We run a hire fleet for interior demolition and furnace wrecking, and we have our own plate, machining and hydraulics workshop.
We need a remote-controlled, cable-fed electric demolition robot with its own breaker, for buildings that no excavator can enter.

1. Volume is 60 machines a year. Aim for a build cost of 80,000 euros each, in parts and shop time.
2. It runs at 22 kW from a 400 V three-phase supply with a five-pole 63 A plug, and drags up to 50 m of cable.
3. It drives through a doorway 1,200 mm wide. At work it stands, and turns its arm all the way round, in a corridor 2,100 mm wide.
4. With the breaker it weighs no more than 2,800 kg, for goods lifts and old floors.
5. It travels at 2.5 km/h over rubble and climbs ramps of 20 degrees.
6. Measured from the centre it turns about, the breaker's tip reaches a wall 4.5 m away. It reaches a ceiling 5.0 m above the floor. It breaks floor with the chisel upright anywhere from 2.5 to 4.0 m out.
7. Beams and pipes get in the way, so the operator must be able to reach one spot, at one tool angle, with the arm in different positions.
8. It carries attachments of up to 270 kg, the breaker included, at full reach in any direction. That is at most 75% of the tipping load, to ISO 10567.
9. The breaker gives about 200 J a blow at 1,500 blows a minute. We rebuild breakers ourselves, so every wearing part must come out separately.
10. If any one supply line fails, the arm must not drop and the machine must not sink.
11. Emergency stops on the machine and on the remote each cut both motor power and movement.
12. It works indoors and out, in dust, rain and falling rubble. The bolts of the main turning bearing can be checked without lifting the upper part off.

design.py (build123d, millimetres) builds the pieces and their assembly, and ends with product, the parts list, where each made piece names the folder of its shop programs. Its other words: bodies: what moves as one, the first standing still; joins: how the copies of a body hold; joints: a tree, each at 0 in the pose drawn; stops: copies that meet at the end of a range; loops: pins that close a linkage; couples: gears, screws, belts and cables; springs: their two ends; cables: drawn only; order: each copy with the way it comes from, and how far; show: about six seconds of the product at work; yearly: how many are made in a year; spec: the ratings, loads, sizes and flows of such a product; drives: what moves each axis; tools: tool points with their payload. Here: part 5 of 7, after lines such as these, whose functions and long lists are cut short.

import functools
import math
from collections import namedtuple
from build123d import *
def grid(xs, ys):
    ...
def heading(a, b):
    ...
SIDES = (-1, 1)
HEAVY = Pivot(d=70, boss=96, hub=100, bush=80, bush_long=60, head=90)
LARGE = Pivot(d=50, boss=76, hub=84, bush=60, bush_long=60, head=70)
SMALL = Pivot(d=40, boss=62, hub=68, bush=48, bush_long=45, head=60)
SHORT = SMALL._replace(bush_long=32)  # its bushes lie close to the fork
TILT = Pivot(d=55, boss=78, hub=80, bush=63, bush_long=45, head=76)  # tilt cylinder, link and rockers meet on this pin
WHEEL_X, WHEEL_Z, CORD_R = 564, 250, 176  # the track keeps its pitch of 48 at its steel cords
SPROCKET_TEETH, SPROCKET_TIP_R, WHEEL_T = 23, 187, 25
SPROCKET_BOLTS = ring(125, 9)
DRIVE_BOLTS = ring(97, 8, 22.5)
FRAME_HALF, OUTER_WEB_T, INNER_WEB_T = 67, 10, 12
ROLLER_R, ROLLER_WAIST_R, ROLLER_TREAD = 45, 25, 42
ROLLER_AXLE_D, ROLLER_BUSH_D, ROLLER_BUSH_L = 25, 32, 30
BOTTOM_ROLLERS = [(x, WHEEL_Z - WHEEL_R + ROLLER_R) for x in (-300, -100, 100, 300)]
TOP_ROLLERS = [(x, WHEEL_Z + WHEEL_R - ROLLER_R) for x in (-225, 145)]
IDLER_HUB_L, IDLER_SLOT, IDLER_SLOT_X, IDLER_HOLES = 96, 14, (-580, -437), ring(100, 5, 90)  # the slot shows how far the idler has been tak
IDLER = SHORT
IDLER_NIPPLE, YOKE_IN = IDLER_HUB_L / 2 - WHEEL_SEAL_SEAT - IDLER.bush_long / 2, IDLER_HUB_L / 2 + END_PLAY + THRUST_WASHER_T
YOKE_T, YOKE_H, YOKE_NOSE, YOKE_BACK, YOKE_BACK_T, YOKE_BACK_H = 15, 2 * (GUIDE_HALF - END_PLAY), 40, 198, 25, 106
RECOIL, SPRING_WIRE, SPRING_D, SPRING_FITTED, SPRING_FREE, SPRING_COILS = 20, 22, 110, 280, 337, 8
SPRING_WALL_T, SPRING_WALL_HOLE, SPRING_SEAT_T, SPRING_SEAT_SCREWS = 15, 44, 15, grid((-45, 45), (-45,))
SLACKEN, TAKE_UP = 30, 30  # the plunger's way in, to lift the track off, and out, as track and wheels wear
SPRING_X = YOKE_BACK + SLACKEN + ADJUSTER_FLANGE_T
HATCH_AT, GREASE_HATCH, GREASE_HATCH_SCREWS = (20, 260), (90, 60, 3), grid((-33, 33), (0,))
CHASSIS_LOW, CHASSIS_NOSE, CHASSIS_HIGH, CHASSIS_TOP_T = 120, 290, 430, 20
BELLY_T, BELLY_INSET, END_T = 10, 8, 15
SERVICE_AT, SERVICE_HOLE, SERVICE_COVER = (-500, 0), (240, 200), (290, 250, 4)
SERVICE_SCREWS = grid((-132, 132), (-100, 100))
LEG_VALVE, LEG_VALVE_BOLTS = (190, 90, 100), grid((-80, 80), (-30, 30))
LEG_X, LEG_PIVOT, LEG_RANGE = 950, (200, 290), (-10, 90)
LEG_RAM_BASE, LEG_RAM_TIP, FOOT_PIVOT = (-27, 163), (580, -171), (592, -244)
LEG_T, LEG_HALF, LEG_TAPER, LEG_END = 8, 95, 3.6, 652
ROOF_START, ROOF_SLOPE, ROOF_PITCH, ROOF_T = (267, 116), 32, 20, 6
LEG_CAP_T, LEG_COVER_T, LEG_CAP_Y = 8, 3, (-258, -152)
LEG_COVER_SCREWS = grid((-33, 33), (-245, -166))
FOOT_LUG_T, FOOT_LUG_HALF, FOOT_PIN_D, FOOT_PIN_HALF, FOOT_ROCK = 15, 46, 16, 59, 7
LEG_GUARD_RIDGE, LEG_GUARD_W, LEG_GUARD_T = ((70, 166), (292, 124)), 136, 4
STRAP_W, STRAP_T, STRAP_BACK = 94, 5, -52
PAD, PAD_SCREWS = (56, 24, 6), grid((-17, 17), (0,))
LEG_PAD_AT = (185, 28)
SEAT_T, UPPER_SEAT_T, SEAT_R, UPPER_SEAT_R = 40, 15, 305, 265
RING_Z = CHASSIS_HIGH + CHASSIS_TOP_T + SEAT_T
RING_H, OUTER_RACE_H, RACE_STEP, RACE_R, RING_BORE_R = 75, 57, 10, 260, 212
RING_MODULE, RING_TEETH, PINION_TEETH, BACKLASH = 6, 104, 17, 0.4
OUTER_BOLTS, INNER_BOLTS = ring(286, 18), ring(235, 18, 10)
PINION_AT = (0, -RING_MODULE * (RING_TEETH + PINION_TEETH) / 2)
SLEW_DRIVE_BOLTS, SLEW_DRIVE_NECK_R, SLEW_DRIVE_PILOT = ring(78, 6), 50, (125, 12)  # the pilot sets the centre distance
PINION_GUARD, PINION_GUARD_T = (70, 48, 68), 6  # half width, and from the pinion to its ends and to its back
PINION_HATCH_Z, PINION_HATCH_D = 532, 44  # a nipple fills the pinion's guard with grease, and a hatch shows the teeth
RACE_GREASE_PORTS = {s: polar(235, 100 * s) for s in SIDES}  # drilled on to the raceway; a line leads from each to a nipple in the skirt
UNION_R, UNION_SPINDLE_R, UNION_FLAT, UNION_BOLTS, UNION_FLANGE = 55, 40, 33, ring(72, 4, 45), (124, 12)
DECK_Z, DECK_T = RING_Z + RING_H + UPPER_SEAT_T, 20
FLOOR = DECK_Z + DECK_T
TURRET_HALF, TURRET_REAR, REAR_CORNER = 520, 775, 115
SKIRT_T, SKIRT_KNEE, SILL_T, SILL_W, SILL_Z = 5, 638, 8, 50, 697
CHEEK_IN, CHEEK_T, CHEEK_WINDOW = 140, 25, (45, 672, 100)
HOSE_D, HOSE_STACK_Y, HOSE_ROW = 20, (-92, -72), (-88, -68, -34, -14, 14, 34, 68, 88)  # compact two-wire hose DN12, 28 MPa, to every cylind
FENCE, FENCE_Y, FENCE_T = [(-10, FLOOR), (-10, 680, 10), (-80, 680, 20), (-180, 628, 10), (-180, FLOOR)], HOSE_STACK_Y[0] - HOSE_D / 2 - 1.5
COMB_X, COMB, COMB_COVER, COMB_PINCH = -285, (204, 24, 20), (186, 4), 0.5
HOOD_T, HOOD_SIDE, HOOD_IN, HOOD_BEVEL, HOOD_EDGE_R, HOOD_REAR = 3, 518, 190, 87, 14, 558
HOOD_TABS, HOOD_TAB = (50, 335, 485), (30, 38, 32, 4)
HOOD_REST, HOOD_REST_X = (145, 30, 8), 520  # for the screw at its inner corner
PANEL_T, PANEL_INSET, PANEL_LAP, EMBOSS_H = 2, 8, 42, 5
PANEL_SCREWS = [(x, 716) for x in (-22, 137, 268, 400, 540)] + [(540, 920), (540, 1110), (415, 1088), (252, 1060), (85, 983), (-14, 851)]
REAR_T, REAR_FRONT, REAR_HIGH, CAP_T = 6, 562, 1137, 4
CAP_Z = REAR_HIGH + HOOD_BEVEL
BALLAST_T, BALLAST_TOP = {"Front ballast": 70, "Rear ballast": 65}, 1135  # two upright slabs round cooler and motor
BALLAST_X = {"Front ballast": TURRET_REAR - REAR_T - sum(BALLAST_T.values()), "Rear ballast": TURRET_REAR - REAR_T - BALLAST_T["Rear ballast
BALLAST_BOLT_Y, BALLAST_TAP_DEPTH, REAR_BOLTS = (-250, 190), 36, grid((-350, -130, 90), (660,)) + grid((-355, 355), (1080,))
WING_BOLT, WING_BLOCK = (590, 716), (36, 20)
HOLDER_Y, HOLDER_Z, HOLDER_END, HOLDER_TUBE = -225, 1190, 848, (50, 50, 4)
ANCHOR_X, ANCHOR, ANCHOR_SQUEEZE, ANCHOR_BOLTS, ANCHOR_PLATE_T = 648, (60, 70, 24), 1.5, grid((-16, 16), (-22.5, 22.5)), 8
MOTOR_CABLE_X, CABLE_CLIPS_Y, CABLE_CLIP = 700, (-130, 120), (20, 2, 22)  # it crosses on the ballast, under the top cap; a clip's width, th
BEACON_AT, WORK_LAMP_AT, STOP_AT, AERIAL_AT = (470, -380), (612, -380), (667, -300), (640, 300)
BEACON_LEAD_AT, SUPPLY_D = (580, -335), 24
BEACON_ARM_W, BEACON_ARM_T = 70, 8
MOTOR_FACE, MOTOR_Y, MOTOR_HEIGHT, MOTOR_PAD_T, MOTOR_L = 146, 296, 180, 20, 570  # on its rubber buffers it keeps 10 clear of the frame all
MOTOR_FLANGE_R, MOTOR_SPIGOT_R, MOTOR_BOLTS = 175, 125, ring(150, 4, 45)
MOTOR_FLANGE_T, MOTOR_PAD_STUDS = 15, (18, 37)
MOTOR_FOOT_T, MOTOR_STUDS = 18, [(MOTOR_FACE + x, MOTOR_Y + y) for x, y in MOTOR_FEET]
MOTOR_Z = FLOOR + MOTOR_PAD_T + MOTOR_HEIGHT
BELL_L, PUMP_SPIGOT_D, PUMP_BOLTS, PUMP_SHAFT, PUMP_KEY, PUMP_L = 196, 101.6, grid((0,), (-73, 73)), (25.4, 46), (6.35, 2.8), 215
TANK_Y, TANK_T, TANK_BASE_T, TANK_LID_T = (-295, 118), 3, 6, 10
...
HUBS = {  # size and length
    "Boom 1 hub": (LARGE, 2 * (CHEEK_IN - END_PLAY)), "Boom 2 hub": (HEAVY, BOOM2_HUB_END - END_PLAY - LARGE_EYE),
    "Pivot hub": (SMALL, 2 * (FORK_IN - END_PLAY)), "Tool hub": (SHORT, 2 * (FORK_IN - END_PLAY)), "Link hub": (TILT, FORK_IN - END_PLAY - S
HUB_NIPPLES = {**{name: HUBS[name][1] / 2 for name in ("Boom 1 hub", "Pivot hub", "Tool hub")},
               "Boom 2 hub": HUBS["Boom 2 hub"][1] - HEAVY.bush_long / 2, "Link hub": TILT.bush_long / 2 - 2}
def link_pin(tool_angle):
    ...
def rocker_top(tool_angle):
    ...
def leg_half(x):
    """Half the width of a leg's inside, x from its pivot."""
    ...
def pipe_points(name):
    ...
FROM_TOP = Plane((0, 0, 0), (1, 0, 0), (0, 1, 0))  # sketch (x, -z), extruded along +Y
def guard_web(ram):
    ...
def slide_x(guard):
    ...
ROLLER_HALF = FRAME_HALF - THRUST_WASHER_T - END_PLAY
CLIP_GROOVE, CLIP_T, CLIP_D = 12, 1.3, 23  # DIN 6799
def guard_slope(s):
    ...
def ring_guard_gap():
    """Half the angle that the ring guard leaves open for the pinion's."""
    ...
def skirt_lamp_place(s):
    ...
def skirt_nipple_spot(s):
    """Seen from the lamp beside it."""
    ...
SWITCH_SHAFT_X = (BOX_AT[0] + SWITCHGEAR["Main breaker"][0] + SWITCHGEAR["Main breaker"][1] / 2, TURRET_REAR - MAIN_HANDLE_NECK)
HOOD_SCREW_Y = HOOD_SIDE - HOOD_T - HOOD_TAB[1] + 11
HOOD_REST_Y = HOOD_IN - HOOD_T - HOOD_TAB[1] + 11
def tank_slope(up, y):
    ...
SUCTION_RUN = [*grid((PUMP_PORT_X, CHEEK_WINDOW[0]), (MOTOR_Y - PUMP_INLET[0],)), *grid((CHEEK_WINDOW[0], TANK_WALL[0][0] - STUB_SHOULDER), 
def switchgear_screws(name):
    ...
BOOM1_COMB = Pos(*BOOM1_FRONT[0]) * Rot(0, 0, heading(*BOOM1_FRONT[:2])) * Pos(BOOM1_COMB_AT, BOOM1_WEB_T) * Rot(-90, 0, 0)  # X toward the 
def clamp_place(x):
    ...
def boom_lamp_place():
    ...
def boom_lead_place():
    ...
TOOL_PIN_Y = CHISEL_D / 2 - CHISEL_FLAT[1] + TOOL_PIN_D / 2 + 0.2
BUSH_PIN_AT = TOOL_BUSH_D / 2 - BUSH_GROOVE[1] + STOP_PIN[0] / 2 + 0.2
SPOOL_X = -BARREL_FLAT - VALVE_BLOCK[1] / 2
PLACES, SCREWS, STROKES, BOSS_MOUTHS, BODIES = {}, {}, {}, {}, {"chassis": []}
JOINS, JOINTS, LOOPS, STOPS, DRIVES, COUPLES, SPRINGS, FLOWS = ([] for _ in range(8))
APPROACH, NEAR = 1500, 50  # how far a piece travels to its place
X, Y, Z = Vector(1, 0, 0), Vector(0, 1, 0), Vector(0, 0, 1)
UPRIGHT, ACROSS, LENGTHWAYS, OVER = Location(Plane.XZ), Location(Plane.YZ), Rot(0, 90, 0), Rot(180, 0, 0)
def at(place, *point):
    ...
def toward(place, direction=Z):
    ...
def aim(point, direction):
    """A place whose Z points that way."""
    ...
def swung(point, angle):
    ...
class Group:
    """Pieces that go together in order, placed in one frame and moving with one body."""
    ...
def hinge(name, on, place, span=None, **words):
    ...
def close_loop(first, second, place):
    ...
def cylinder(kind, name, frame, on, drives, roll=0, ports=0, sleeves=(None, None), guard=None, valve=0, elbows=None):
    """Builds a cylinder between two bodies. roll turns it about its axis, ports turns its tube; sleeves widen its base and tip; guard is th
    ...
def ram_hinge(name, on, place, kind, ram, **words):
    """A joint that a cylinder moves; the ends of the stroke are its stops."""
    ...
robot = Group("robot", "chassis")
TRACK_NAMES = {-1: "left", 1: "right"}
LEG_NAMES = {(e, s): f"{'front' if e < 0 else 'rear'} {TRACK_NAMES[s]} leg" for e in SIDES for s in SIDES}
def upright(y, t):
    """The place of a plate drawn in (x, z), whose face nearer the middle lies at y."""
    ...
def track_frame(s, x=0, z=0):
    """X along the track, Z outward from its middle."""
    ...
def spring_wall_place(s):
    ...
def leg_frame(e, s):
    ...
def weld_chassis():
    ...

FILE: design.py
def fit_track(s):
    side = TRACK_NAMES[s]
    rear, front = track_frame(s, WHEEL_X, WHEEL_Z), track_frame(s, -WHEEL_X, WHEEL_Z)
    motor, hub = robot.unit("Travel motor", "Travel hub", rear, f"{side} sprocket")
    robot.screws("ISO4017", 12, 30, rear * OVER * Pos(0, 0, FRAME_HALF + INNER_WEB_T), DRIVE_BOLTS, singly=True)
    sprocket = robot.put("Sprocket", rear, body=f"{side} sprocket")
    robot.screws("ISO4762", 12, 40, rear * Pos(0, 0, WHEEL_T / 2), SPROCKET_BOLTS, f"{side} sprocket")

    wheel = Group(f"{side} idler wheel", f"{side} idler", front)
    idler = wheel.put("Idler")
    shell = wheel.put("Idler hub", weld=idler)
    wheel.bearings(shell, "Idler bush", IDLER.d, IDLER.bush_long, IDLER_HUB_L / 2, f"{side} yoke")
    wheel.nipple(IDLER, Pos(0, 0, IDLER_NIPPLE))
    yoke = Group(f"{side} yoke", f"{side} yoke", front)
    back = yoke.put("Yoke back", Pos(YOKE_BACK - YOKE_BACK_T, 0, 0) * LENGTHWAYS)
    yoke.put_all("Yoke arm", [Pos(0, 0, z) for z in (YOKE_IN, -YOKE_IN - YOKE_T)], -X, weld=back)
    yoke.add(wheel, -X)
    yoke.put("Idler axle")
    seat, cage = Pos(SPRING_X, 0, 0) * LENGTHWAYS, f"{side} spring cage"
    adjuster, plunger = yoke.stand("Track adjuster", seat, cage), yoke.stand("Adjuster plunger", Pos(YOKE_BACK, 0, 0) * LENGTHWAYS)
    yoke.step([adjuster, plunger], X, APPROACH)
    spring = yoke.put("Recoil spring", seat, body="chassis")  # it is closed on a press, and the nut run on
    plate = yoke.put("Spring seat", front.inverse() * spring_wall_place(s) * Pos(0, 0, -SPRING_SEAT_T), body="chassis")
    nut = yoke.put("Lock nut M20", seat * Pos(0, 0, SPRING_FITTED + SPRING_SEAT_T), body=cage, travel=NEAR + 10)
    robot.add(yoke, -X)
    robot.screws("ISO4017", 8, 30, spring_wall_place(s) * Pos(0, 0, SPRING_WALL_T), SPRING_SEAT_SCREWS)

    for k, (x, z) in enumerate(BOTTOM_ROLLERS + TOP_ROLLERS, 1):
        place, name = track_frame(s, x, z), f"{side} roller {k}"
        roller = Group(name, name, place)
        shell = roller.put("Roller")
        roller.bearings(shell, "Roller bush", ROLLER_AXLE_D, ROLLER_BUSH_L, ROLLER_HALF, "chassis")
        roller.put("Grease nipple", aim((0, ROLLER_WAIST_R, 0), Y), travel=20)
        roller.put("Roller axle", body="chassis")
        robot.add(roller, Z * math.copysign(1, z - WHEEL_Z))
        robot.screws("ISO4017", 12, 25, place * Pos(0, 0, FRAME_HALF + OUTER_WEB_T), [(0, 0)])
        robot.screws("ISO4017", 12, 25, place * OVER * Pos(0, 0, FRAME_HALF + INNER_WEB_T), [(0, 0)])
        hinge(name, "chassis", place)
    track = robot.put("Rubber track", track_frame(s, 0, WHEEL_Z))
    robot.steps[-1] = {"put": [track], "in_place": "wound"}
    hatch = track_frame(s, *HATCH_AT) * Pos(0, 0, FRAME_HALF + OUTER_WEB_T)
    robot.put("Grease hatch", hatch)
    robot.screws("ISO7380", 8, 12, hatch * Pos(0, 0, GREASE_HATCH[2]), GREASE_HATCH_SCREWS)

    lateral = lambda place: Pos(place.position) * UPRIGHT
    hinge(f"{side} track", "chassis", lateral(rear), moves=f"{side} sprocket")
    for name, base, moves, span, ends, words in ((f"{side} recoil", "chassis", cage, [0, RECOIL], ([nut, plate], [adjuster, plate]), {}),
                                                 (f"{side} tension", cage, yoke.body, [-TAKE_UP, SLACKEN], [[plunger, adjuster]] * 2, {"holds_by": [plunger, adjuster]})):
        JOINTS.append({"name": name, "type": "slide", "on": base, "moves": moves, "at": at(front * seat, 0, 0, 0), "axis": [1, 0, 0], "range": span, **words})
        STOPS.extend({"joint": name, "at": end, "between": pair} for end, pair in zip(span, ends))
    SPRINGS.append({"copy": spring, "from": [cage, at(front * seat, 0, 0, 0)], "to": ["chassis", at(front * seat, 0, 0, SPRING_FITTED)]})
    hinge(f"{side} idler", f"{side} yoke", lateral(front))
    COUPLES.append({"follows": f"{side} idler", "drive": f"{side} track", "between": [idler, sprocket], "belt": track})
    DRIVES.append({"joint": f"{side} track", "by": [motor, hub], "rated": 1900, "peak": 2100, "speed": 226, "brake": True})  # 2.5 km/h


def fit_leg(e, s):
    name, frame, outward = LEG_NAMES[e, s], leg_frame(e, s), Location() if e == s else OVER
    ram = cylinder("Leg ram", f"{name} ram", frame, "chassis", name, ports=180)
    robot.add(ram, toward(ram.frame, X))
    robot.pin("Leg ram pin", frame * Pos(*LEG_RAM_BASE) * outward)

    leg = Group(name, name, frame)
    wall = lambda side: Pos(0, 0, side * leg_half(0)) * Rot(0, side * LEG_TAPER, 0) * Pos(0, 0, -LEG_T * (side < 0))
    sides = [leg.put("Leg side", wall(-1))]
    floor = leg.put("Leg floor", weld=sides)
    sides.append(leg.put("Leg side", wall(1), weld=floor))
    leg.put("Leg cap", Pos(LEG_END + 0.6, 0, 0) * LENGTHWAYS, weld=sides)
    leg.put("Leg roof", swung(ROOF_START, -ROOF_SLOPE), Y, weld=sides)
    leg.bosses("Fork boss", Location(), sides)
    leg.bosses("Leg ram boss", Pos(*LEG_RAM_TIP), sides)
    cover = Pos(LEG_END + 0.6 + LEG_CAP_T, 0, 0) * LENGTHWAYS
    leg.put("Leg cover", cover)
    leg.screws("ISO7380", 6, 10, cover * Pos(0, 0, LEG_COVER_T), LEG_COVER_SCREWS)

    foot = Group(f"{name} foot", f"{name} foot", frame * Pos(FOOT_PIVOT[0], -LEG_PIVOT[1]))
    sole = foot.put("Foot")
    foot.put_all("Foot lug", [Pos(0, 0, z) for z in (-FOOT_LUG_HALF, FOOT_LUG_HALF - FOOT_LUG_T)], Y, weld=sole)
    leg.add(foot, -Y)
    leg.put("Foot pin", Pos(*FOOT_PIVOT))
    leg.put("E-clip", Pos(*FOOT_PIVOT, -FOOT_PIN_HALF - CLIP_T), -Y, travel=20)
    robot.add(leg, toward(ram.frame, X))
    robot.pin("Fork pin", frame * outward, name)
    robot.pin("Leg ram pin", frame * Pos(*LEG_RAM_TIP) * outward, name)

    guard = Group(f"{name} guard", ram.body, ram.frame)
    crest = swung(LEG_GUARD_RIDGE[0], heading(*LEG_GUARD_RIDGE))
    plate = guard.put("Leg guard", crest, Y)
    guard.put("Guard strap", way=-Y, weld=plate)
    for side in SIDES:
        face = crest * Location(guard_slope(side)) * Pos(LEG_PAD_AT[0], -side * LEG_PAD_AT[1])
        guard.put("Wear pad", face * Pos(0, 0, -LEG_GUARD_T) * OVER)
        guard.screws("ISO7380", 6, 10, face, PAD_SCREWS)
    robot.add(guard, toward(ram.frame, Y))
    robot.screws("ISO4017", 8, 16, ram.frame * Location(FROM_TOP) * Pos(0, 0, RAM_80.eye_r + STRAP_T), EYE_SCREWS, ram.body)

    ram_hinge(name, "chassis", frame, "Leg ram", ram)
    hinge(f"{name} foot", name, frame * Pos(*FOOT_PIVOT), (-FOOT_ROCK, FOOT_ROCK), holds_by="load", after=dict([STROKES[name](20)]))
    return ram


def fit_leg_valve():
    face = Pos(*SERVICE_AT, CHASSIS_LOW + BELLY_INSET + BELLY_T)
    robot.put("Leg valve", face)
    robot.screws("ISO4017", 8, 20, face * Pos(0, 0, 12), LEG_VALVE_BOLTS)
    face = Pos(*SERVICE_AT, CHASSIS_HIGH + CHASSIS_TOP_T)
    robot.put("Service cover", face)
    robot.screws("ISO7380", 8, 16, face * Pos(0, 0, SERVICE_COVER[2]), SERVICE_SCREWS)


weld_chassis()
for s in SIDES:
    fit_track(s)
LEG_RAMS = {corner: fit_leg(*corner) for corner in LEG_NAMES}
fit_leg_valve()


# ---------------------------------------------------------------- turret
TURRET = Location(Plane((BOOM1_FOOT[0], 0, BOOM1_FOOT[1]), (-1, 0, 0), (0, 1, 0)))
MOTOR = Location(Plane((MOTOR_FACE, MOTOR_Y, MOTOR_Z), (0, 1, 0), (-1, 0, 0))) * Rot(0, 0, 180)
RAM1 = cylinder("Ram 1", "ram 1", TURRET, "turret", "boom 1", sleeves=("Ram 1 base sleeve", None))
BOX_FACE = Pos(BOX_AT[0], TANK_Y[0] - BOX_RAIL_T - BOX_MOUNT_H, BOX_AT[1]) * UPRIGHT
HOLDER_MOUTH = Pos(HOLDER_END, HOLDER_Y, HOLDER_Z) * ACROSS
COUPLER = aim((1012, HOLDER_Y, 827), (-0.33, 0, 1))
on_deck = Pos(0, 0, FLOOR)


def fit_turret():
    robot.unit("Outer race", "Inner race", Pos(0, 0, RING_Z), "turret")
    robot.screws("ISO4762", 16, 80, Pos(0, 0, RING_Z + OUTER_RACE_H), OUTER_BOLTS)
    frame = Group("turret frame", "turret")
    deck = frame.put("Deck", Pos(0, 0, DECK_Z))
    frame.put("Upper ring seat", Pos(0, 0, DECK_Z - UPPER_SEAT_T), -Z, weld=deck)
    guard = frame.put("Pinion guard", Pos(*PINION_AT), -Z, weld=deck)  # the guards are stitched on once the seat is machined
    frame.put("Pinion guard floor", Pos(*PINION_AT, RING_Z), -Z, weld=guard)
    frame.put("Ring guard", Rot(0, 0, ring_guard_gap() - 90), -Z, weld=deck)
    frame.put("Earth stud", on_deck * Pos(*DECK_STUD), weld=deck)
    frame.put("Hose fence", upright(FENCE_Y, FENCE_T), Z, weld=deck)
    cheeks = frame.put_all("Cheek", [upright(s * CHEEK_IN, CHEEK_T) for s in SIDES], Z, weld=deck)
    for s in SIDES:
        side = TRACK_NAMES[s].capitalize()
        front = frame.put(f"{side} skirt front", weld=deck)
        skirt = frame.put(f"{side} skirt", way=Y * s, weld=[deck, front])
        sill = frame.put(f"{side} sill", Pos(0, 0, SILL_Z - SILL_T), weld=[skirt, front])
        frame.put("Wing block", upright(s * (TURRET_HALF - REAR_T - WING_BLOCK[1]), WING_BLOCK[1]) * Pos(*WING_BOLT), Z, weld=sill)
    frame.bosses("Cheek boss", TURRET, cheeks)
    frame.bosses("Cheek ram boss", TURRET * Pos(*RAM1_BASE), cheeks)
    half, _, back = PINION_GUARD
    hatch = Pos(0, PINION_AT[1] - back - PINION_GUARD_T, PINION_HATCH_Z) * UPRIGHT
    frame.put("Grease hatch", hatch)
    frame.screws("ISO7380", 8, 12, hatch * Pos(0, 0, GREASE_HATCH[2]), GREASE_HATCH_SCREWS)
    frame.put("Grease nipple", aim((-half - PINION_GUARD_T, PINION_AT[1], PINION_HATCH_Z), -X), travel=20)
    robot.add(frame, Z)
    robot.body = "turret"
    robot.screws("ISO4762", 16, 45, Pos(0, 0, DECK_Z), INNER_BOLTS, singly=True, sunk=DECK_T)
    robot.put_all("Grease riser", [Pos(*spot, RING_Z + RING_H) for spot in RACE_GREASE_PORTS.values()], travel=NEAR)
    robot.comb(on_deck * Pos(COMB_X, 0))
    robot.unit("Union housing", "Union spindle", Pos(0, 0, DECK_Z), "chassis")
    robot.screws("ISO4762", 8, 30, on_deck * Pos(0, 0, UNION_FLANGE[1]), UNION_BOLTS)
    belly = Pos(0, 0, CHASSIS_LOW + BELLY_INSET) * OVER  # the union's lower hoses are joined through this hatch
    robot.put("Service cover", belly, body="chassis", travel=NEAR)
    robot.screws("ISO7380", 8, 12, belly * Pos(0, 0, SERVICE_COVER[2]), SERVICE_SCREWS, "chassis")
    robot.add(RAM1, toward(RAM1.frame, X))
    robot.pin("Cheek ram pin", TURRET * Pos(*RAM1_BASE) * OVER)
    drive, pinion = robot.unit("Slew drive", "Slew pinion", on_deck * Pos(*PINION_AT), "slew pinion", turn=-90)
    robot.screws("ISO4762", 12, 35, on_deck * Pos(*PINION_AT, 18), SLEW_DRIVE_BOLTS, singly=True)
    hinge("slew", "chassis", Pos(0, 0, RING_Z + RING_H / 2), (-180, 180), moves="turret")
    hinge("slew pinion", "turret", on_deck * Pos(*PINION_AT))
    COUPLES.append({"follows": "slew pinion", "drive": "slew", "ratio": round(RING_TEETH / PINION_TEETH, 5), "between": [pinion, "Outer race-1"]})
    DRIVES.append({"joint": "slew", "by": [drive, pinion], "rated": 4000, "peak": 4500, "speed": 36, "brake": True})  # 680 N m at the pinion
    for s in SIDES:
        robot.put("Skirt lamp", skirt_lamp_place(s))
        nipple = skirt_lamp_place(s) * Pos(*skirt_nipple_spot(s))
        robot.put("Bulkhead nipple", nipple)
        for stud in (skirt_lamp_place(s), nipple):
            robot.nut(8, stud * Pos(0, 0, -SKIRT_T) * OVER, SILL_W + 15, Z)

def fit_power_pack():
    pack, pump_face = Group("power pack", "turret", MOTOR), Pos(0, 0, BELL_L)
    motor, shaft = pack.unit("Motor", "Motor shaft", Location(), "motor shaft")
    pack.put("Coupling", body="motor shaft")
    pack.put("Bell housing")
    pack.screws("ISO4017", 16, 55, Pos(0, 0, 16), MOTOR_BOLTS)
    for spot in MOTOR_BOLTS:
        pack.nut(16, Pos(*spot, -MOTOR_FLANGE_T) * OVER, 25, spot)
    pump, _ = pack.unit("Pump", "Pump shaft", pump_face, "motor shaft")
    pack.screws("ISO4017", 12, 30, pump_face * Pos(0, 0, 14), PUMP_BOLTS)
    robot.put_all("Motor pad", [on_deck * Pos(*spot) for spot in MOTOR_STUDS])
    robot.add(pack, Z)
    for spot in MOTOR_STUDS:
        robot.put("Lock nut M12", on_deck * Pos(*spot, MOTOR_PAD_T + MOTOR_FOOT_T), travel=20)
    hinge("pump", "turret", MOTOR, moves="motor shaft")
    DRIVES.append({"joint": "pump", "by": [motor, shaft], "rated": 143, "peak": 330, "speed": 8820})  # 22 kW at 1470 rpm

    tank, top = Group("tank", "turret"), TANK_WALL[2][1]
    base = tank.put("Tank base", on_deck)
    wall = tank.put("Tank wall", weld=base)
    back = tank.put("Tank back", Pos(TANK_WALL[3][0] - TANK_T, 0, 0) * ACROSS, weld=[base, wall])
    sides = [tank.put("Tank side", Pos(0, y, 0) * UPRIGHT, Y * s, weld=[base, wall, back]) for s, y in zip(SIDES, (TANK_Y[0] + TANK_T, TANK_Y[1]))]
    tank.put("Tank lid", Pos(0, 0, top), weld=wall)
    stub = tank.put("Suction stub", aim((TANK_WALL[0][0], *SUCTION_AT), -X), weld=wall)
    drains = [aim((TANK_WALL[0][0], *spot), -X) for spot in DRAINS_AT]
    tank.put_all("Port boss", drains, weld=wall)
    tank.put_all("Hose union", [drain * Pos(0, 0, PORT_H) for drain in drains])
    tank.put_all("Box rail", [Pos(BOX_AT[0] + x, TANK_Y[0], BOX_AT[1]) * UPRIGHT for x, _ in BOX_MOUNTS[::2]], weld=sides[0])
    lid, hatch, glass = Pos(0, 0, top + TANK_LID_T), tank_slope(*TANK_COVER_AT), tank_slope(*SIGHT_GLASS_AT)
    tank.put("Tank flange", hatch, weld=wall)
    tank.put("Port boss", glass, weld=wall)
    tank.put("Sight glass", glass * Pos(0, 0, PORT_H))
    tank.put("Tank gasket", hatch * Pos(0, 0, TANK_FLANGE_T))
    tank.put("Tank cover", hatch * Pos(0, 0, TANK_FLANGE_T + TANK_GASKET_GAP))
    tank.screws("ISO4017", 8, 16, hatch * Pos(0, 0, TANK_FLANGE_T + TANK_GASKET_GAP + TANK_COVER_T), TANK_COVER_BOLTS)
    tank.put("Return filter", lid * Pos(*FILTER_AT))
    tank.screws("ISO4017", 8, 20, lid * Pos(*FILTER_AT, 10), FILTER_BOLTS)
    tank.put("Breather", lid * Pos(*BREATHER_AT))
    tank.put("Level switch", lid * Pos(*LEVEL_AT))
    robot.add(tank, X)
    robot.screws("ISO4017", 8, 20, on_deck * Pos(0, 0, TANK_BASE_T), TANK_BOLTS, singly=True, sunk=2 * NEAR)
    robot.put("Drain plug", on_deck * Pos(*TANK_DRAIN_AT) * OVER, travel=NEAR)
    clamps = []
    for (x, y), way in ((SUCTION_RUN[0], 1), (SUCTION_RUN[-1], -1)):
        clamps.append(robot.stand("Suction clamp", Pos(x + way * SUCTION_CLAMP_W, y, SUCTION_AT[1]) * ACROSS))
        robot.steps.append({"put": clamps[-1:], "path": [[way * HOSE_TAIL, 0, 0], [0, 120, 0], [0, 0, APPROACH]]})
    hose = robot.put("Suction hose", Pos(0, 0, SUCTION_AT[1]), press=[pump, stub], clamp=clamps)
    robot.steps[-1] = {"put": [hose], "in_place": "threaded"}  # through the cheek's window, over both barbs and under the clips that hang there
    robot.put("Valve bank", on_deck * Pos(*VALVE_AT))
    robot.screws("ISO4017", 8, 30, on_deck * Pos(*VALVE_AT, 14), VALVE_BOLTS)
    weight, (front, rear) = Group("ballast", "turret"), (Pos(x, 0, 0) * ACROSS for x in BALLAST_X.values())
    weight.put("Corner ballast", rear, weld=weight.put("Front ballast", front))
    robot.add(weight, X)
    robot.put("Rear ballast", rear)
    for name, x in BALLAST_X.items():
        robot.screws("ISO4762", 16, 45, Pos(x + BALLAST_T[name] / 2, 0, DECK_Z) * Rot(0, 180, 0), grid((0,), BALLAST_BOLT_Y))
    clips = grid((MOTOR_CABLE_X - CABLE_CLIP[2],), CABLE_CLIPS_Y)
    robot.put_all("Cable clip", [Pos(*spot, BALLAST_TOP) for spot in clips])
    robot.screws("ISO4017", 8, 16, Pos(0, 0, BALLAST_TOP + CABLE_CLIP[1]), clips)


def fit_electric_box():
    robot.put_all("Box mount", [BOX_FACE * Pos(*spot, -BOX_MOUNT_H) for spot in BOX_MOUNTS])
    box, face = Group("mounting plate", "turret", BOX_FACE), Pos(0, 0, BOX_PLATE_T)
    plate = box.put("Box plate")
    wall = box.put("Box wall", face, weld=plate)
    top = box.put("Box top", face * Pos(0, BOX[1] / 2 + BOX_END_T) * UPRIGHT, Z, weld=[plate, wall])
    front = face * Pos(0, 0, BOX[2] + BOX_SEAL_GAP)
    box.put("Box rim", front * Pos(0, 0, -BOX_RIM_T), weld=[wall, top])
    box.put_all("Earth stud", [face * Pos(*spot) for spot in BOX_STUDS], weld=plate)
    box.put("Box drain", face * aim((BOX_DRAIN[0], -BOX[1] / 2 - BOX_T, BOX_DRAIN[1]), -Y), press=wall)
    box.put("Shaft grommet", face * aim((BOX[0] / 2 + BOX_T, 0, SWITCH_SHAFT_DEPTH), X), press=wall)
    for piece, x in zip(("Supply gland", "Motor gland", "Signal gland", "Signal gland"), BOX_GLANDS.values()):
        gland = face * Pos(x, BOX[1] / 2, GLAND_DEPTH)
        box.put(piece, gland * Pos(0, BOX_END_T) * Location(FROM_TOP))
        box.put("Gland nut", gland * aim((0, 0, 0), -Y), travel=20)
    for name, (x, *_) in SWITCHGEAR.items():
        box.put(name, face * Pos(x, 0))
        box.screws("ISO4762", 4, 8, face * Pos(0, 0, 4), switchgear_screws(name))
    robot.add(box, -Y)
    robot.screws("ISO4017", 8, 16, BOX_FACE * face, BOX_MOUNTS)
    board = BOX_FACE * face * Pos(*BOARD_AT)
    robot.put_all("Standoff", [board * Pos(*spot) for spot in BOARD_HOLES])
    robot.put("Controller board", board * Pos(0, 0, STANDOFF_H))
    robot.screws("ISO4762", 4, 8, board * Pos(0, 0, STANDOFF_H + BOARD[2]), BOARD_HOLES)
    cover = Group("box cover", "turret", BOX_FACE * front)
    shell = cover.put("Box cover")
    cover.put("Earth stud", Pos(*COVER_STUD) * OVER, weld=shell)
    cover.put("Box seal", way=-Z, glue=shell)
    robot.add(cover, -Y)
    robot.screws("ISO7380", 6, 10, BOX_FACE * front * Pos(0, 0, BOX_COVER_T), BOX_SCREWS)
    robot.put("Handle shaft", Pos(SWITCH_SHAFT_X[0], *MAIN_SWITCH_AT) * ACROSS)


def fit_rear_frame():
    rear, top, outside = Group("rear frame", "turret"), Pos(0, 0, CAP_Z), Pos(TURRET_REAR, 0, 0) * ACROSS
    wall = rear.put("Rear wall")
    cap = rear.put("Top cap", weld=wall)
    holder = rear.put("Cable holder", Pos(TURRET_REAR - (HOLDER_Z - REAR_HIGH), HOLDER_Y, HOLDER_Z), X, weld=cap)
    rear.put("Beacon arm", top * Pos(*BEACON_AT), weld=cap)
    rear.put_all("Hood rest", [top * Pos(HOOD_REST_X, s * HOOD_REST_Y, -CAP_T - HOOD_REST[2]) for s in SIDES], -X, weld=cap)
    anchor = Pos(ANCHOR_X, HOLDER_Y, HOLDER_Z)
    rear.put("Anchor pad", anchor * Pos(0, 0, ANCHOR[2]), -Z, weld=cap)
    for flip in (Location(), OVER):
        rear.put("Cable clamp", anchor * flip, -Z)
    rear.put("Anchor plate", anchor * OVER * Pos(0, 0, ANCHOR[2]))
    rear.screws("ISO4017", 8, 65, top * Pos(ANCHOR_X, HOLDER_Y), ANCHOR_BOLTS)
    rear.put("Cable grip", HOLDER_MOUTH, press=holder)
    rear.put("Grommet", top * Pos(*BEACON_LEAD_AT), press=cap)
    rear.put("Beacon", top * Pos(*BEACON_AT, BEACON_ARM_T))  # with thread lock, as are all studs that have no lock nut
    for piece, nut, spot in (("Stop button", "Stop button nut", STOP_AT), ("Work lamp", "Lock nut M12", WORK_LAMP_AT), ("Aerial", "Lock nut M12", AERIAL_AT)):
        rear.put(piece, top * Pos(*spot))
        rear.put(nut, top * Pos(*spot, -CAP_T) * OVER)
    rear.put("Main switch handle", outside * Pos(*MAIN_SWITCH_AT))
    rear.put("Stop button nut", outside * Pos(*MAIN_SWITCH_AT, -REAR_T) * OVER)
    rear.put("Oil cooler", outside * Pos(*COOLER_AT, -REAR_T) * Rot(0, 180, 0))
    rear.screws("ISO7380", 8, 16, outside * Pos(*COOLER_AT), COOLER_BOLTS)
    wing = Pos(RECEIVER_AT[0], TURRET_HALF - REAR_T, RECEIVER_AT[1]) * UPRIGHT * Rot(0, 0, 90)
    rear.put("Radio receiver", wing, -X)
    rear.screws("ISO7380", 6, 16, wing * OVER * Pos(0, 0, REAR_T), RECEIVER_BOLTS)
    robot.add(rear, X)
    robot.screws("ISO4017", 12, 100, outside, REAR_BOLTS)
    for s in SIDES:
        robot.screws("ISO7380", 10, 25, aim((WING_BOLT[0], s * TURRET_HALF, WING_BOLT[1]), Y * s), [(0, 0)])
    robot.step([robot.stand(piece, COUPLER, "mains plug") for piece in ("Supply plug", "Supply socket")], X, APPROACH)
    JOINTS.append({"name": "mains plug", "type": "ball", "on": "turret", "moves": "mains plug", "at": at(COUPLER, 0, 0, 0), "axis": toward(COUPLER),
                   "range": [-10, 10], "slack": True})


def fit_hoods():
    for s in SIDES:
        side = TRACK_NAMES[s].capitalize()
        hood = Group(f"{side.lower()} hood", "turret")
        shell = hood.put(f"{side} hood", UPRIGHT)
        hood.put_all("Clinch nut", [aim((x, s * (HOOD_SIDE - HOOD_T), z), Y * -s) for x, z in PANEL_SCREWS], travel=10, press=shell)
        wall = hood.put(f"{side} hood wall", upright(s * (HOOD_IN - HOOD_T), HOOD_T), Y * -s, weld=shell)
        hood.put("Hood tab", Pos(HOOD_REST_X, s * (HOOD_IN - HOOD_T), CAP_Z) * Rot(0, 180, 0) * Rot(0, 0, 90 - 90 * s), Y * -s, weld=wall)
        hood.put_all("Hood tab", [Pos(x, s * (HOOD_SIDE - HOOD_T), SILL_Z) * Rot(0, 0, 90 - 90 * s) for x in HOOD_TABS], -Z, weld=shell)
        robot.add(hood, Z)
        robot.steps[-1] = {"put": [f"@{hood.name}"], "path": [[-150, 0, 0], [0, 0, APPROACH]]}  # down, then back under the lamps
        robot.screws("ISO4017", 8, 12, Pos(0, 0, SILL_Z + HOOD_TAB[3]), [(x, s * HOOD_SCREW_Y) for x in HOOD_TABS], singly=True, sunk=PANEL_LAP)
        robot.screws("ISO4017", 8, 12, Pos(0, 0, CAP_Z), [(HOOD_REST_X, s * HOOD_REST_Y)])
        robot.put(f"{side} side panel", Pos(0, s * HOOD_SIDE, 0) * UPRIGHT, Y * s)
        robot.screws("flanged", 6, 10, Pos(0, s * (HOOD_SIDE + PANEL_T), 0) * Rot(-90 * s, 0, 0), [(x, -s * z) for x, z in PANEL_SCREWS])


fit_turret()
fit_power_pack()
fit_electric_box()
fit_rear_frame()

# ---------------------------------------------------------------- arm
BOOM1 = TURRET * Rot(0, 0, BOOM1_ANGLE)
BOOM2 = BOOM1 * swung((BOOM1_L, 0), BOOM2_ANGLE)
BOOM3 = BOOM2 * swung((BOOM2_L, 0), BOOM3_ANGLE)
TOOL = BOOM3 * swung((BOOM3_L, 0), TOOL_ANGLE)
ROCKER = BOOM3 * swung(ROCKER_PIVOT, heading(ROCKER_PIVOT, rocker_top(TOOL_ANGLE)))
LINK = BOOM3 * swung(rocker_top(TOOL_ANGLE), heading(rocker_top(TOOL_ANGLE), link_pin(TOOL_ANGLE)))
BREAKER = TOOL * Location(Plane((BRACKET_FACE + BRACKET_PLATE_T, TOOL_AXIS, 0), (0, 1, 0), (1, 0, 0)))
RAM2 = cylinder("Ram 2", "ram 2", BOOM1, "boom 1", "boom 2", roll=180, ports=90, sleeves=("Ram 2 base sleeve", "Ram 2 tip sleeve"), guard=RAM2_GUARD)
RAM3 = cylinder("Ram 3", "ram 3", BOOM2, "boom 2", "boom 3", roll=180, ports=242.5, sleeves=(None, "Eye sleeve 40"), guard=RAM3_GUARD, elbows=(-30, 140))
RAM4 = cylinder("Ram 4", "ram 4", BOOM3, "boom 3", "rocker", ports=180, sleeves=("Eye sleeve 40", None), guard=RAM4_GUARD, valve=180, elbows=(-95, 95))
PIPE_Z = BOOM2_IN + BOOM2_T + CLAMP_PLATE_T + CLAMP[1]


def box_section(group, piece, inside, t, webs):
    """Welds plates between two sides."""
    sides = [group.put(piece, Pos(0, 0, -inside - t))]
    plates = [group.put(web, place, Z, weld=sides) for web, place in webs]
    return sides + [group.put(piece, Pos(0, 0, inside), weld=plates)]


def strip_between(line):
    return swung(line[0], heading(*line)) * Rot(-90, 0, 0)


def pipe_end(s, k, end):
    """A place at the lower (0) or upper (1) end of pipe k, its Z pointing out of the pipe."""
    points = pipe_points(list(PIPES)[k])
    return Pos(0, -k * PIPE_PITCH, s * PIPE_Z) * swung(points[2 * end], heading(points[1], points[2 * end])) * LENGTHWAYS


def build_boom_1():
    boom = Group("boom 1", "boom 1", BOOM1)
    sides = [boom.put("Boom 1 side", Pos(0, 0, -BOOM1_IN - BOOM1_T))]
    tube = boom.put("Boom 1 tube", Pos(*BOOM1_TUBE_AT), weld=sides)
    front, back = (boom.put(piece, place, Z, weld=[*sides, tube]) for piece, place in (("Boom 1 front", Location()), ("Boom 1 back", strip_between(BOOM1_BACK))))
    sides.append(boom.put("Boom 1 side", Pos(0, 0, BOOM1_IN), weld=[tube, front, back]))
    hub = boom.hub("Boom 1 hub", Location(), [*sides, back])
    boom.bosses("Boom 1 ram boss", Pos(*RAM2_BASE), sides)
    boom.bosses("Head boss", Pos(BOOM1_L, 0), sides)
    boom.bushes(hub, LARGE, Location(), HUBS["Boom 1 hub"][1] / 2)
    boom.nipple(LARGE, Location())
    boom.comb(BOOM1_COMB)
    return boom


def build_boom_2():
    boom = Group("boom 2", "boom 2", BOOM2)
    sides = [boom.put("Boom 2 side", Pos(0, 0, -BOOM2_IN - BOOM2_T))]
    top = boom.put("Boom 2 top", weld=sides)
    bottom = boom.put("Boom 2 bottom", weld=[*sides, top])
    sides.append(boom.put("Boom 2 side", Pos(0, 0, BOOM2_IN), weld=[top, bottom]))
    seats = [flip * Pos(0, 0, LARGE_EYE) * Rot(0, 0, 90) for flip in (OVER, Location())]
    hubs = [boom.put("Boom 2 hub", seat, weld=side) for seat, side in zip(seats, sides)]
    boom.bosses("Boom 2 lift boss", Pos(*RAM2_TIP), sides)
    boom.bosses("Fork boss", Pos(BOOM2_L, 0), sides)
    bosses = boom.bosses("Boom 2 ram boss", Pos(*RAM3_BASE), sides)
    boom.put("Saddle", Pos(SADDLE_X, RAM3_BASE[1]) * Rot(-90, 0, 0), -Y, weld=sides + bosses)
    faces = {s: [clamp_place(x) * Rot(90 - 90 * s, 0, 0) * Pos(0, 0, PIPE_Z) for x in CLAMPS_AT] for s in SIDES}
    for s, side in zip(SIDES, sides):
        boom.put_all("Clamp plate", [face * Pos(0, 0, -CLAMP[1] - CLAMP_PLATE_T) for face in faces[s]], weld=side)
    for seat, hub in zip(seats, hubs):
        boom.bushes(hub, HEAVY, seat, HUBS["Boom 2 hub"][1], [Location()])
        boom.nipple(HEAVY, seat * Pos(0, 0, HUB_NIPPLES["Boom 2 hub"]))
    boom.put("Boom lamp", boom_lamp_place())
    boom.put("Boom grommet", boom_lead_place(), travel=20, press=bottom)
    for s in SIDES:
        boom.put_all("Pipe clamp", [face * Rot(-90, 0, 0) for face in faces[s]], Z * s)
        pipes = {}
        for k, (name, ends) in enumerate(PIPES.items()):
            line = Group(f"{TRACK_NAMES[s]} {name.lower()}", "boom 2", BOOM2)
            pipe = line.put(name, Pos(0, -k * PIPE_PITCH, s * PIPE_Z))
            for end in range(2):
                line.put("Pipe union", pipe_end(s, k, end), crimp=pipe)
            boom.add(line, Z * s)
            pipes[pipe] = ends[1]
        for x, face in zip(CLAMPS_AT, faces[s]):
            boom.put("Pipe clamp", face * Rot(90, 0, 0), Z * s, clamp=[pipe for pipe, end in pipes.items() if x < end])
            boom.screws("ISO7380", 8, 35, face * Pos(0, 0, CLAMP[1]), [(screw, 0) for screw in CLAMP_SCREWS])
    return boom


def build_boom_3():
    boom = Group("boom 3", "boom 3", BOOM3)
    sides = box_section(boom, "Boom 3 side", BOOM3_IN, BOOM3_T, [("Boom 3 top", Location()), ("Boom 3 bottom", strip_between(BOOM3_BOTTOM))])
    for s, side in zip(SIDES, sides):
        boom.put("Boom 3 doubler", Pos(0, 0, s * (BOOM3_IN + BOOM3_T) - DOUBLER_T * (s < 0)), Z * s, weld=side)
    spots = [("Pivot hub", swung((0, 0), 90)), ("Pivot hub", swung(ROCKER_PIVOT, 180)), ("Tool hub", swung((BOOM3_L, 0), -90))]
    hubs = [boom.hub(name, spot, sides) for name, spot in spots]
    for spot in (RAM3_TIP, RAM4_BASE):
        boom.bosses("Boom 3 ram boss", Pos(*spot), sides)
    blocks = [Pos(*HOSE_BLOCK_AT) * flip * Pos(0, 0, BOOM3_IN + BOOM3_T) for flip in (OVER, Location())]
    for block, side in zip(blocks, sides):
        boom.put("Hose block", block, weld=side)
    for hub, (name, spot) in zip(hubs, spots):
        boom.bushes(hub, HUBS[name][0], spot, HUBS[name][1] / 2)
        boom.nipple(SMALL, spot)
    for e in SIDES:
        boom.put_all("Hose union", [block * aim((e * HOSE_BLOCK[0] / 2, 0, HOSE_BLOCK[2] / 2), X * e) for block in blocks], travel=NEAR)
    return boom


def build_link():
    link, tool_end = Group("link", "link", LINK), Pos(LINK_L, 0)
    plates = box_section(link, "Link plate", LINK_IN, LINK_T, [("Link web", Pos(LINK_L / 2, 0) * UPRIGHT)])
    seats = [flip * Pos(0, 0, SMALL_EYE) for flip in (Rot(0, 180, 0), Location())]
    hubs = [link.put("Link hub", seat, weld=plate) for seat, plate in zip(seats, plates)]
    link.bushes(link.hub("Tool hub", tool_end * Rot(0, 0, 45), plates), SHORT, tool_end, HUBS["Tool hub"][1] / 2)
    link.nipple(SHORT, tool_end * Rot(0, 0, 45))
    for hub, seat in zip(hubs, seats):
        link.put(f"Bush {TILT.d}", seat, travel=HUBS["Link hub"][1] + 5, press=hub)
        link.nipple(TILT, seat * Pos(0, 0, HUB_NIPPLES["Link hub"]))
    return link


def build_rocker(s):
    rocker = Group(f"{TRACK_NAMES[s]} rocker", "rocker", ROCKER)
    plate = rocker.put("Rocker", Pos(0, 0, s * FORK_IN - FORK_T * (s < 0)))
    for name, x in (("Fork boss", 0), ("Rocker boss", ROCKER_L)):
        rocker.boss(name, Pos(x, 0) * Rot(90 - 90 * s, 0, 0), plate)
    return rocker


def build_bracket():
    bracket = Group("tool bracket", "tool", TOOL)
    plate = bracket.put("Bracket plate", TOOL.inverse() * BREAKER * Pos(0, 0, -BRACKET_PLATE_T))
    cheeks = bracket.put_all("Bracket cheek", [Pos(0, 0, z) for z in (-FORK_IN - FORK_T, FORK_IN)], -X, weld=plate)
    for spot in ((0, 0), LINK_PIN):
        bracket.bosses("Bracket boss", Pos(*spot), cheeks)
    return bracket


def build_breaker():
    cell = Group("power cell", "tool", BREAKER)
    barrel = cell.put("Breaker barrel")
    cell.put_all("Expander plug 12", [Pos(0, s * radius, BACK_HEAD_END) * OVER for s, (radius, _) in GALLERIES.items()], travel=20, press=barrel)
    cell.put("Expander plug 8", Pos(*LEAK_WAY_AT, BARREL_END), travel=20, press=barrel)
    cell.put_all("Expander plug 7", [aim((LEAK_WAY_AT[0], CELL / 2, z), Y) for z in (LEAK_WAY_END, LOWER_LEAK)], travel=20, press=barrel)
    for kind, start in BARREL_SEALS:
        cell.put(f"{kind} {HAMMER_LOWER}", Pos(0, 0, start))
    hammer = cell.put("Hammer", way=-Z, body="hammer")
    guide = Group("seal retainer", "tool", BREAKER)
    retainer = guide.put("Seal retainer")
    for way, (kind, start), middle in zip((-Z, Z, Z), RETAINER_SEALS, RETAINER_RINGS):
        guide.put(f"{kind} {HAMMER_UPPER}", Pos(0, 0, start), way)
        guide.put("Retainer O-ring", Pos(0, 0, middle), way)
    cell.add(guide, -Z)
    cell.put("Back head", way=-Z)
    cell.put("Gas valve", aim((0, CELL / 2 - GAS_VALVE_SINK[1], GAS_VALVE_X), Y))
    head = cell.put("Front head")
    cell.screws("ISO4762", 12, 300, Pos(0, 0, BUFFER_T) * OVER, TIE_BOLTS)
    thrust = cell.put("Thrust bush", press=head)
    cell.put("Tool bush", press=head)
    cell.put("Stop pin", aim((-BUSH_PIN_AT, 0, BUSH_PIN_X), Y), press=head)
    cell.put(f"Dust seal {CHISEL_D}", Pos(0, 0, TOOL_WIPER_X))

    case, half = Group("breaker", "tool", BREAKER), CASE_HALF + CASE_T
    side_at = lambda s, inside, t: Location(Plane((0, s * inside - t * (s < 0), 0), Z, Y))
    level_at = lambda s, inside, t: Location(Plane((s * inside + t * (s > 0), 0, 0), Z, -X))
    near = case.put("Case side", side_at(-1, CASE_HALF, CASE_T))
    floor, top = (case.put(piece, level_at(s, CASE_HALF, CASE_T), Y, weld=near) for piece, s in zip(("Case floor", "Case top"), SIDES))
    walls = [top, case.put("Case side", side_at(1, CASE_HALF, CASE_T), weld=[floor, top]), floor, near]
    flange = case.put("Breaker flange", way=-Z, weld=walls)
    case.put_all("Gusset", [Pos(half, s * GUSSET_Y, FLANGE[2]) * UPRIGHT for s in SIDES], X, weld=[top, flange])
    case.put("Nose plate", Pos(0, 0, CASE_END), weld=walls)
    for turn, wall in zip(range(0, 360, 90), walls):
        case.put("Wear plate", Rot(0, 0, turn) * Pos(half, 0, CASE_END - NOSE_BAND[0] / 2) * ACROSS, weld=wall)
    for s, wall in zip(SIDES, walls[::-2]):
        case.put("Port doubler", side_at(s, half, PORT_DOUBLER[3]), Y * s, weld=wall)
    case.put("Nipple guard", level_at(-1, half, CASE_T), -X, weld=floor)
    case.put_all("Side liner", [side_at(s, CASE_HALF - LINER_T, LINER_T) for s in SIDES], -Z)
    for piece, s in zip(("Floor liner", "Top liner"), SIDES):
        case.put(piece, level_at(s, CASE_HALF - LINER_T, LINER_T), -Z)
    case.put("Nose buffer", Pos(0, 0, FRONT_HEAD_END - BUFFER_SQUEEZE), -Z)
    case.add(cell, -Z)
    case.put("Buffer", way=-Z)
    case.put("Grease nipple", aim((PASTE_SINK[1] - CELL / 2, 0, TOOL_PIN_X), -X), travel=NEAR)
    chisel = case.put("Chisel", body="chisel")
    keeper = case.put("Tool pin", Pos(0, TOOL_PIN_Y, TOOL_PIN_X) * LENGTHWAYS)
    case.put("Stop pin", aim((STOP_PIN_AT, 0, TOOL_PIN_X), Y), press=head)
    valve, under = Group("breaker valve", "tool", BREAKER), -BARREL_FLAT - VALVE_BLOCK[1]
    block = valve.put("Valve block")
    mouths = [Pos(SPOOL_X, VENT_WAY_Y, VALVE_BLOCK_X[1]), *(aim((SPOOL_X, VALVE_BLOCK[0] / 2, z), Y) for z in (VENT_X, CHAMBERS["return"].at))]
    for mouth in mouths:
        valve.put("Expander plug 7", mouth, travel=20, press=block)
    spool = valve.put("Spool", Pos(SPOOL_X, 0, SPOOL_FLOOR + SPOOL_STROKE), body="spool")
    guide = valve.put("Spool sleeve", Pos(SPOOL_X, 0, 0), press=block)
    valve.put("Valve plug", Pos(SPOOL_X, 0, VALVE_BLOCK_X[1]))
    for chamber in CHAMBERS.values():
        valve.put(f"Port O-ring {chamber.ring}", aim((THIN_CORD / 2 - RING_SEAT_DEPTH - BARREL_FLAT, 0, chamber.at), X), travel=10)
    case.add(valve, -X)
    case.screws("ISO4762", 8, 35, Location(Plane((under + COUNTERBORE[1], 0, 0), (0, 0, 1), (-1, 0, 0))), VALVE_BLOCK_SCREWS)
    case.put("Accumulator", aim((under, 0, ACCUMULATOR_X), -X))
    for s in SIDES:
        case.put("Breaker elbow", Location(Plane((0, s * CELL / 2, BREAKER_PORT_X), (0, 0, -1), (0, s, 0))))
    slides = (("hammer", hammer, 0, HAMMER_STROKE, (barrel, retainer), {}), ("spool", spool, SPOOL_X, SPOOL_STROKE, (guide, block), {}),
              ("chisel", chisel, 0, CHISEL_FLOAT, (keeper, thrust), {"after": {"hammer": HAMMER_OVERRUN}}))
    for name, copy, x, stroke, ends, words in slides:  # oil, gas and the work move these
        JOINTS.append({"name": name, "type": "slide", "on": "tool", "moves": name, "at": at(BREAKER, x, 0, CHAMBERS["signal"].start), "axis": toward(BREAKER, -Z),
                       "range": [0, stroke], "holds_by": "load", **words})
        STOPS.extend({"joint": name, "at": end, "between": [copy, other]} for end, other in zip((0, stroke), ends))
    return case

def fit_guard(piece, ram, size, eye=None, spacer="Guard spacer", screw=35):
    face = ram.tip * Location(FROM_TOP)
    robot.put(spacer, face * Pos(EYE_SCREWS[0][0], 0, (eye or size).eye_r), body=ram.rod_body)
    robot.put(piece, ram.tip, toward(face), ram.rod_body)
    robot.screws("ISO7380", 8, screw, face * Pos(0, 0, guard_web(size) + GUARD_T), EYE_SCREWS, ram.rod_body)
    robot.screws("ISO7380", 6, 16, face * Pos(0, 0, guard_web(size) + GUARD_T), grid((slide_x(ram.guard),), SLIDE_SCREWS), ram.rod_body)


def fit_arm():
    robot.add(build_boom_1(), toward(BOOM1, -Y))
    robot.pin("Cheek pin", TURRET * OVER)
    robot.add(RAM2, toward(RAM2.frame, X))
    robot.pin("Boom 1 pin", BOOM1 * Pos(*RAM2_BASE) * OVER, "boom 1")
    robot.add(build_boom_2(), toward(BOOM2, X + Y))
    robot.pin("Head pin", BOOM1 * Pos(BOOM1_L, 0), "boom 1")
    fit_guard("Lift guard", RAM2, RAM_100)
    robot.pin("Lift pin", BOOM2 * Pos(*RAM2_TIP), "boom 2")
    robot.add(RAM3, toward(BOOM2, -Y))
    robot.pin("Fork pin", BOOM2 * Pos(*RAM3_BASE), "boom 2")
    robot.add(build_boom_3(), toward(RAM3.frame, X))
    robot.pin("Fork pin", BOOM2 * Pos(BOOM2_L, 0), "boom 2")
    robot.pin("Boom 3 pin", BOOM3 * Pos(*RAM3_TIP), "boom 3")
    robot.add(RAM4, toward(BOOM3, Y))
    robot.pin("Boom 3 pin", BOOM3 * Pos(*RAM4_BASE), "boom 3")
    robot.add(build_link(), toward(BOOM3, Y))
    for s in SIDES:
        robot.add(build_rocker(s), Y * s)
    robot.pin("Fork pin", ROCKER, "rocker")
    robot.pin("Rocker pin", ROCKER * Pos(ROCKER_L, 0), "rocker")
    robot.add(build_bracket(), toward(TOOL, X))
    for spot in ((0, 0), LINK_PIN):
        robot.pin("Bracket pin", TOOL * Pos(*spot), "tool", "Bracket pin cap")
    robot.add(build_breaker(), toward(TOOL, X))
    robot.screws("ISO4017", 12, 35, BREAKER * Pos(0, 0, FLANGE[2]), FLANGE_BOLTS, "tool")
    fit_guard("Rod guard", RAM3, RAM_80)
    fit_guard("Tilt guard", RAM4, RAM_80, TILT_EYE, "Tilt guard spacer", 25)

    ram_hinge("boom 1", "turret", BOOM1, "Ram 1", RAM1)
    ram_hinge("boom 2", "boom 1", BOOM2, "Ram 2", RAM2)
    ram_hinge("boom 3", "boom 2", BOOM3, "Ram 3", RAM3)
    ram_hinge("tilt", "boom 3", TOOL, "Ram 4", RAM4, moves="tool")
    hinge("rocker", "boom 3", ROCKER)
    hinge("link", "rocker", LINK)
    close_loop("link", "tool", TOOL * Pos(*LINK_PIN))


fit_arm()
fit_hoods()


# ================================================================ hoses and cables
CABLES, WORLD, FREE = [], Location(), None
MOTOR_HOSE_D, MAIN_HOSE_D, RETURN_HOSE_D = 17, 24, 27  # DN10 to tracks and slew, DN16 from the pump, DN19 back to the tank
LANE, HOSE_RISE = HOSE_D + 1, 808  # from hose to hose; over the valve bank each climbs so high at least, for its bend
EARTH_D, CORE_D, SENSE_HOSE_D, DRAIN_D = 7, 7, 10, 14  # earth leads and single cores of 10 mm2


def on(body, place, *points):
    return [(body, Vector(at(place, *point))) for point in points]


def in_turret(*points):
    return on("turret", WORLD, *points)


def in_chassis(*points):
    return on("chassis", WORLD, *points)


def in_box(*points):
    return on("turret", BOX_FACE, *points)


def beside_link(body, place, z, *points):
    return on(body, place, *((x, y, z) for x, y in points))


def to_valve(ram, k, run):
    """A hose's last corner, so far out from a cylinder's holding valve, and its end there."""
    return on(ram.body, ram.inlets[k], (0, 0, run), (0, 0, 0))


def cable(d, *runs, widest=5, finish="black rubber"):
    """Straight from corner to corner, and round each on the widest arc that fits, up to so many diameters. A FREE corner only steers the loop between two bodies."""
    bodies, points = zip(*(corner for run in runs for corner in run))
    legs = [b - a for a, b in zip(points, points[1:])]
    ways = [leg.normalized() for leg in legs]
    half = [0, *(math.tan(math.radians(a.get_angle(b)) / 2) + 1e-6 for a, b in zip(ways, ways[1:])), 0]
    room = [leg.length / (a + b + 1e-6) for leg, a, b in zip(legs, half, half[1:])]
    through = [(bodies[0], points[0], ways[0])]
    for k in range(1, len(legs)):
        back = min(room[k - 1], room[k], widest * d) * half[k]
        through += [(bodies[k], points[k] - ways[k - 1] * back, ways[k - 1]), (bodies[k], points[k] + ways[k] * back, ways[k])]
    through = [point for point in through if point[0] is not FREE]
    through = [a for a, b in zip(through, through[1:] + [(None, points[-1])]) if (b[1] - a[1]).length > 0.5] + [(bodies[-1], points[-1], ways[-1])]
    CABLES.append({"d": d, "finish": finish, "through": [[body, [round(v, 1) for v in point], [round(v, 4) for v in way]] for body, point, way in through]})


def lay_mains():
    y, (supply_x, motor_x) = at(BOX_FACE, 0, 0, BOX_PLATE_T + GLAND_DEPTH)[1], (BOX_AT[0] + BOX_GLANDS[name] for name in ("supply", "motor"))
    sheath, clipped, motor_box = BOX_AT[1] + BOX[1] / 2 - 12, BALLAST_TOP + CABLE_CLIP[1] + MOTOR_CABLE_D / 2, (MOTOR_FACE + 215, MOTOR_Y)
    cable(SUPPLY_D, in_turret((2330, 305, 12), (2120, 270, 12), (1850, 170, 90), (1540, 20, 235), (1320, -120, 388), (1165, -205, 497)),
          on("mains plug", COUPLER, (0, 0, -260), (0, 0, -150)), widest=60)
    cable(SUPPLY_D, on("mains plug", COUPLER, (0, 0, 150), (0, 0, 230)),
          in_turret((HOLDER_END + 70, HOLDER_Y, HOLDER_Z), (supply_x, HOLDER_Y, HOLDER_Z), (supply_x, y, HOLDER_Z), (supply_x, y, sheath)), widest=3.02)
    cable(MOTOR_CABLE_D, in_turret((motor_x, y, sheath), (motor_x, y, 1190), (575, -428, 1180), (MOTOR_CABLE_X, -395, clipped + 4), (MOTOR_CABLE_X, -250, clipped),
                                   (MOTOR_CABLE_X, 240, clipped), (*motor_box, clipped), (*motor_box, MOTOR_Z + 245)), widest=3.02)
    (fuse, breaker, contactor, supply, relay), deep = (terminals(name) for name in SWITCHGEAR), BOX_PLATE_T + GLAND_DEPTH
    for phase in (-1, 0, 1):
        for unit, gland in ((breaker, "supply"), (contactor, "motor")):
            x = BOX_GLANDS[gland] + CORE_D * phase
            cable(CORE_D, in_box((x, sheath - BOX_AT[1], deep), (x, 96, deep), unit(1, 17 * phase, deep, 12), unit(1, 17 * phase, deep)))
        link = deep - 12 + 9 * phase
        cable(CORE_D, in_box(breaker(-1, 17 * phase, link), breaker(-1, 17 * phase, link, 55), contactor(-1, 17 * phase, link, 38), contactor(-1, 17 * phase, link)))
    for lead in ([breaker(-1, -17, 58), breaker(-1, -17, 58, 30), fuse(-1, -8, 40, 35), fuse(-1, -8, 40)],
                 [fuse(1, -8, 45), fuse(1, -8, 45, 24), fuse(1, -8, 105, 50), supply(1, 0, 90, 32), supply(1, 0, 90)],
                 [supply(-1, 0, 30), supply(-1, 0, 30, 42), (-140, -105, 30), (-140, -74, 26)],  # 24 V to the board
                 [relay(1, 0, 70), relay(1, 0, 70, 42), contactor(1, 0, 70, 30), contactor(1, 0, 70)],  # the contactor's coil and mirror contact
                 [relay(-1, 0, 60), relay(-1, 0, 60, 48), (-112, -98, 40), (-112, -74, 26)]):  # both stop channels to the board
        cable(SIGNAL_D, in_box(*lead))


def terminals(name):
    """Gives a point on the top (1) or bottom (-1) of a unit in the box, or so far out from it."""
    x, _, height, _ = SWITCHGEAR[name]
    return lambda side, along, deep, out=0: (x + along, side * (height / 2 + out), deep)


def from_box(gland, k, start=None):
    """Cable k of seven leaves the board's plugs, or another start, by its way in that gland."""
    x, z = BOX_GLANDS[gland] + GLAND_WAYS[k][0], BOX_PLATE_T + GLAND_DEPTH + GLAND_WAYS[k][1]
    return in_box(*(start or [(x, 42, 32)]), (x, 92, z), (x, 176, z))
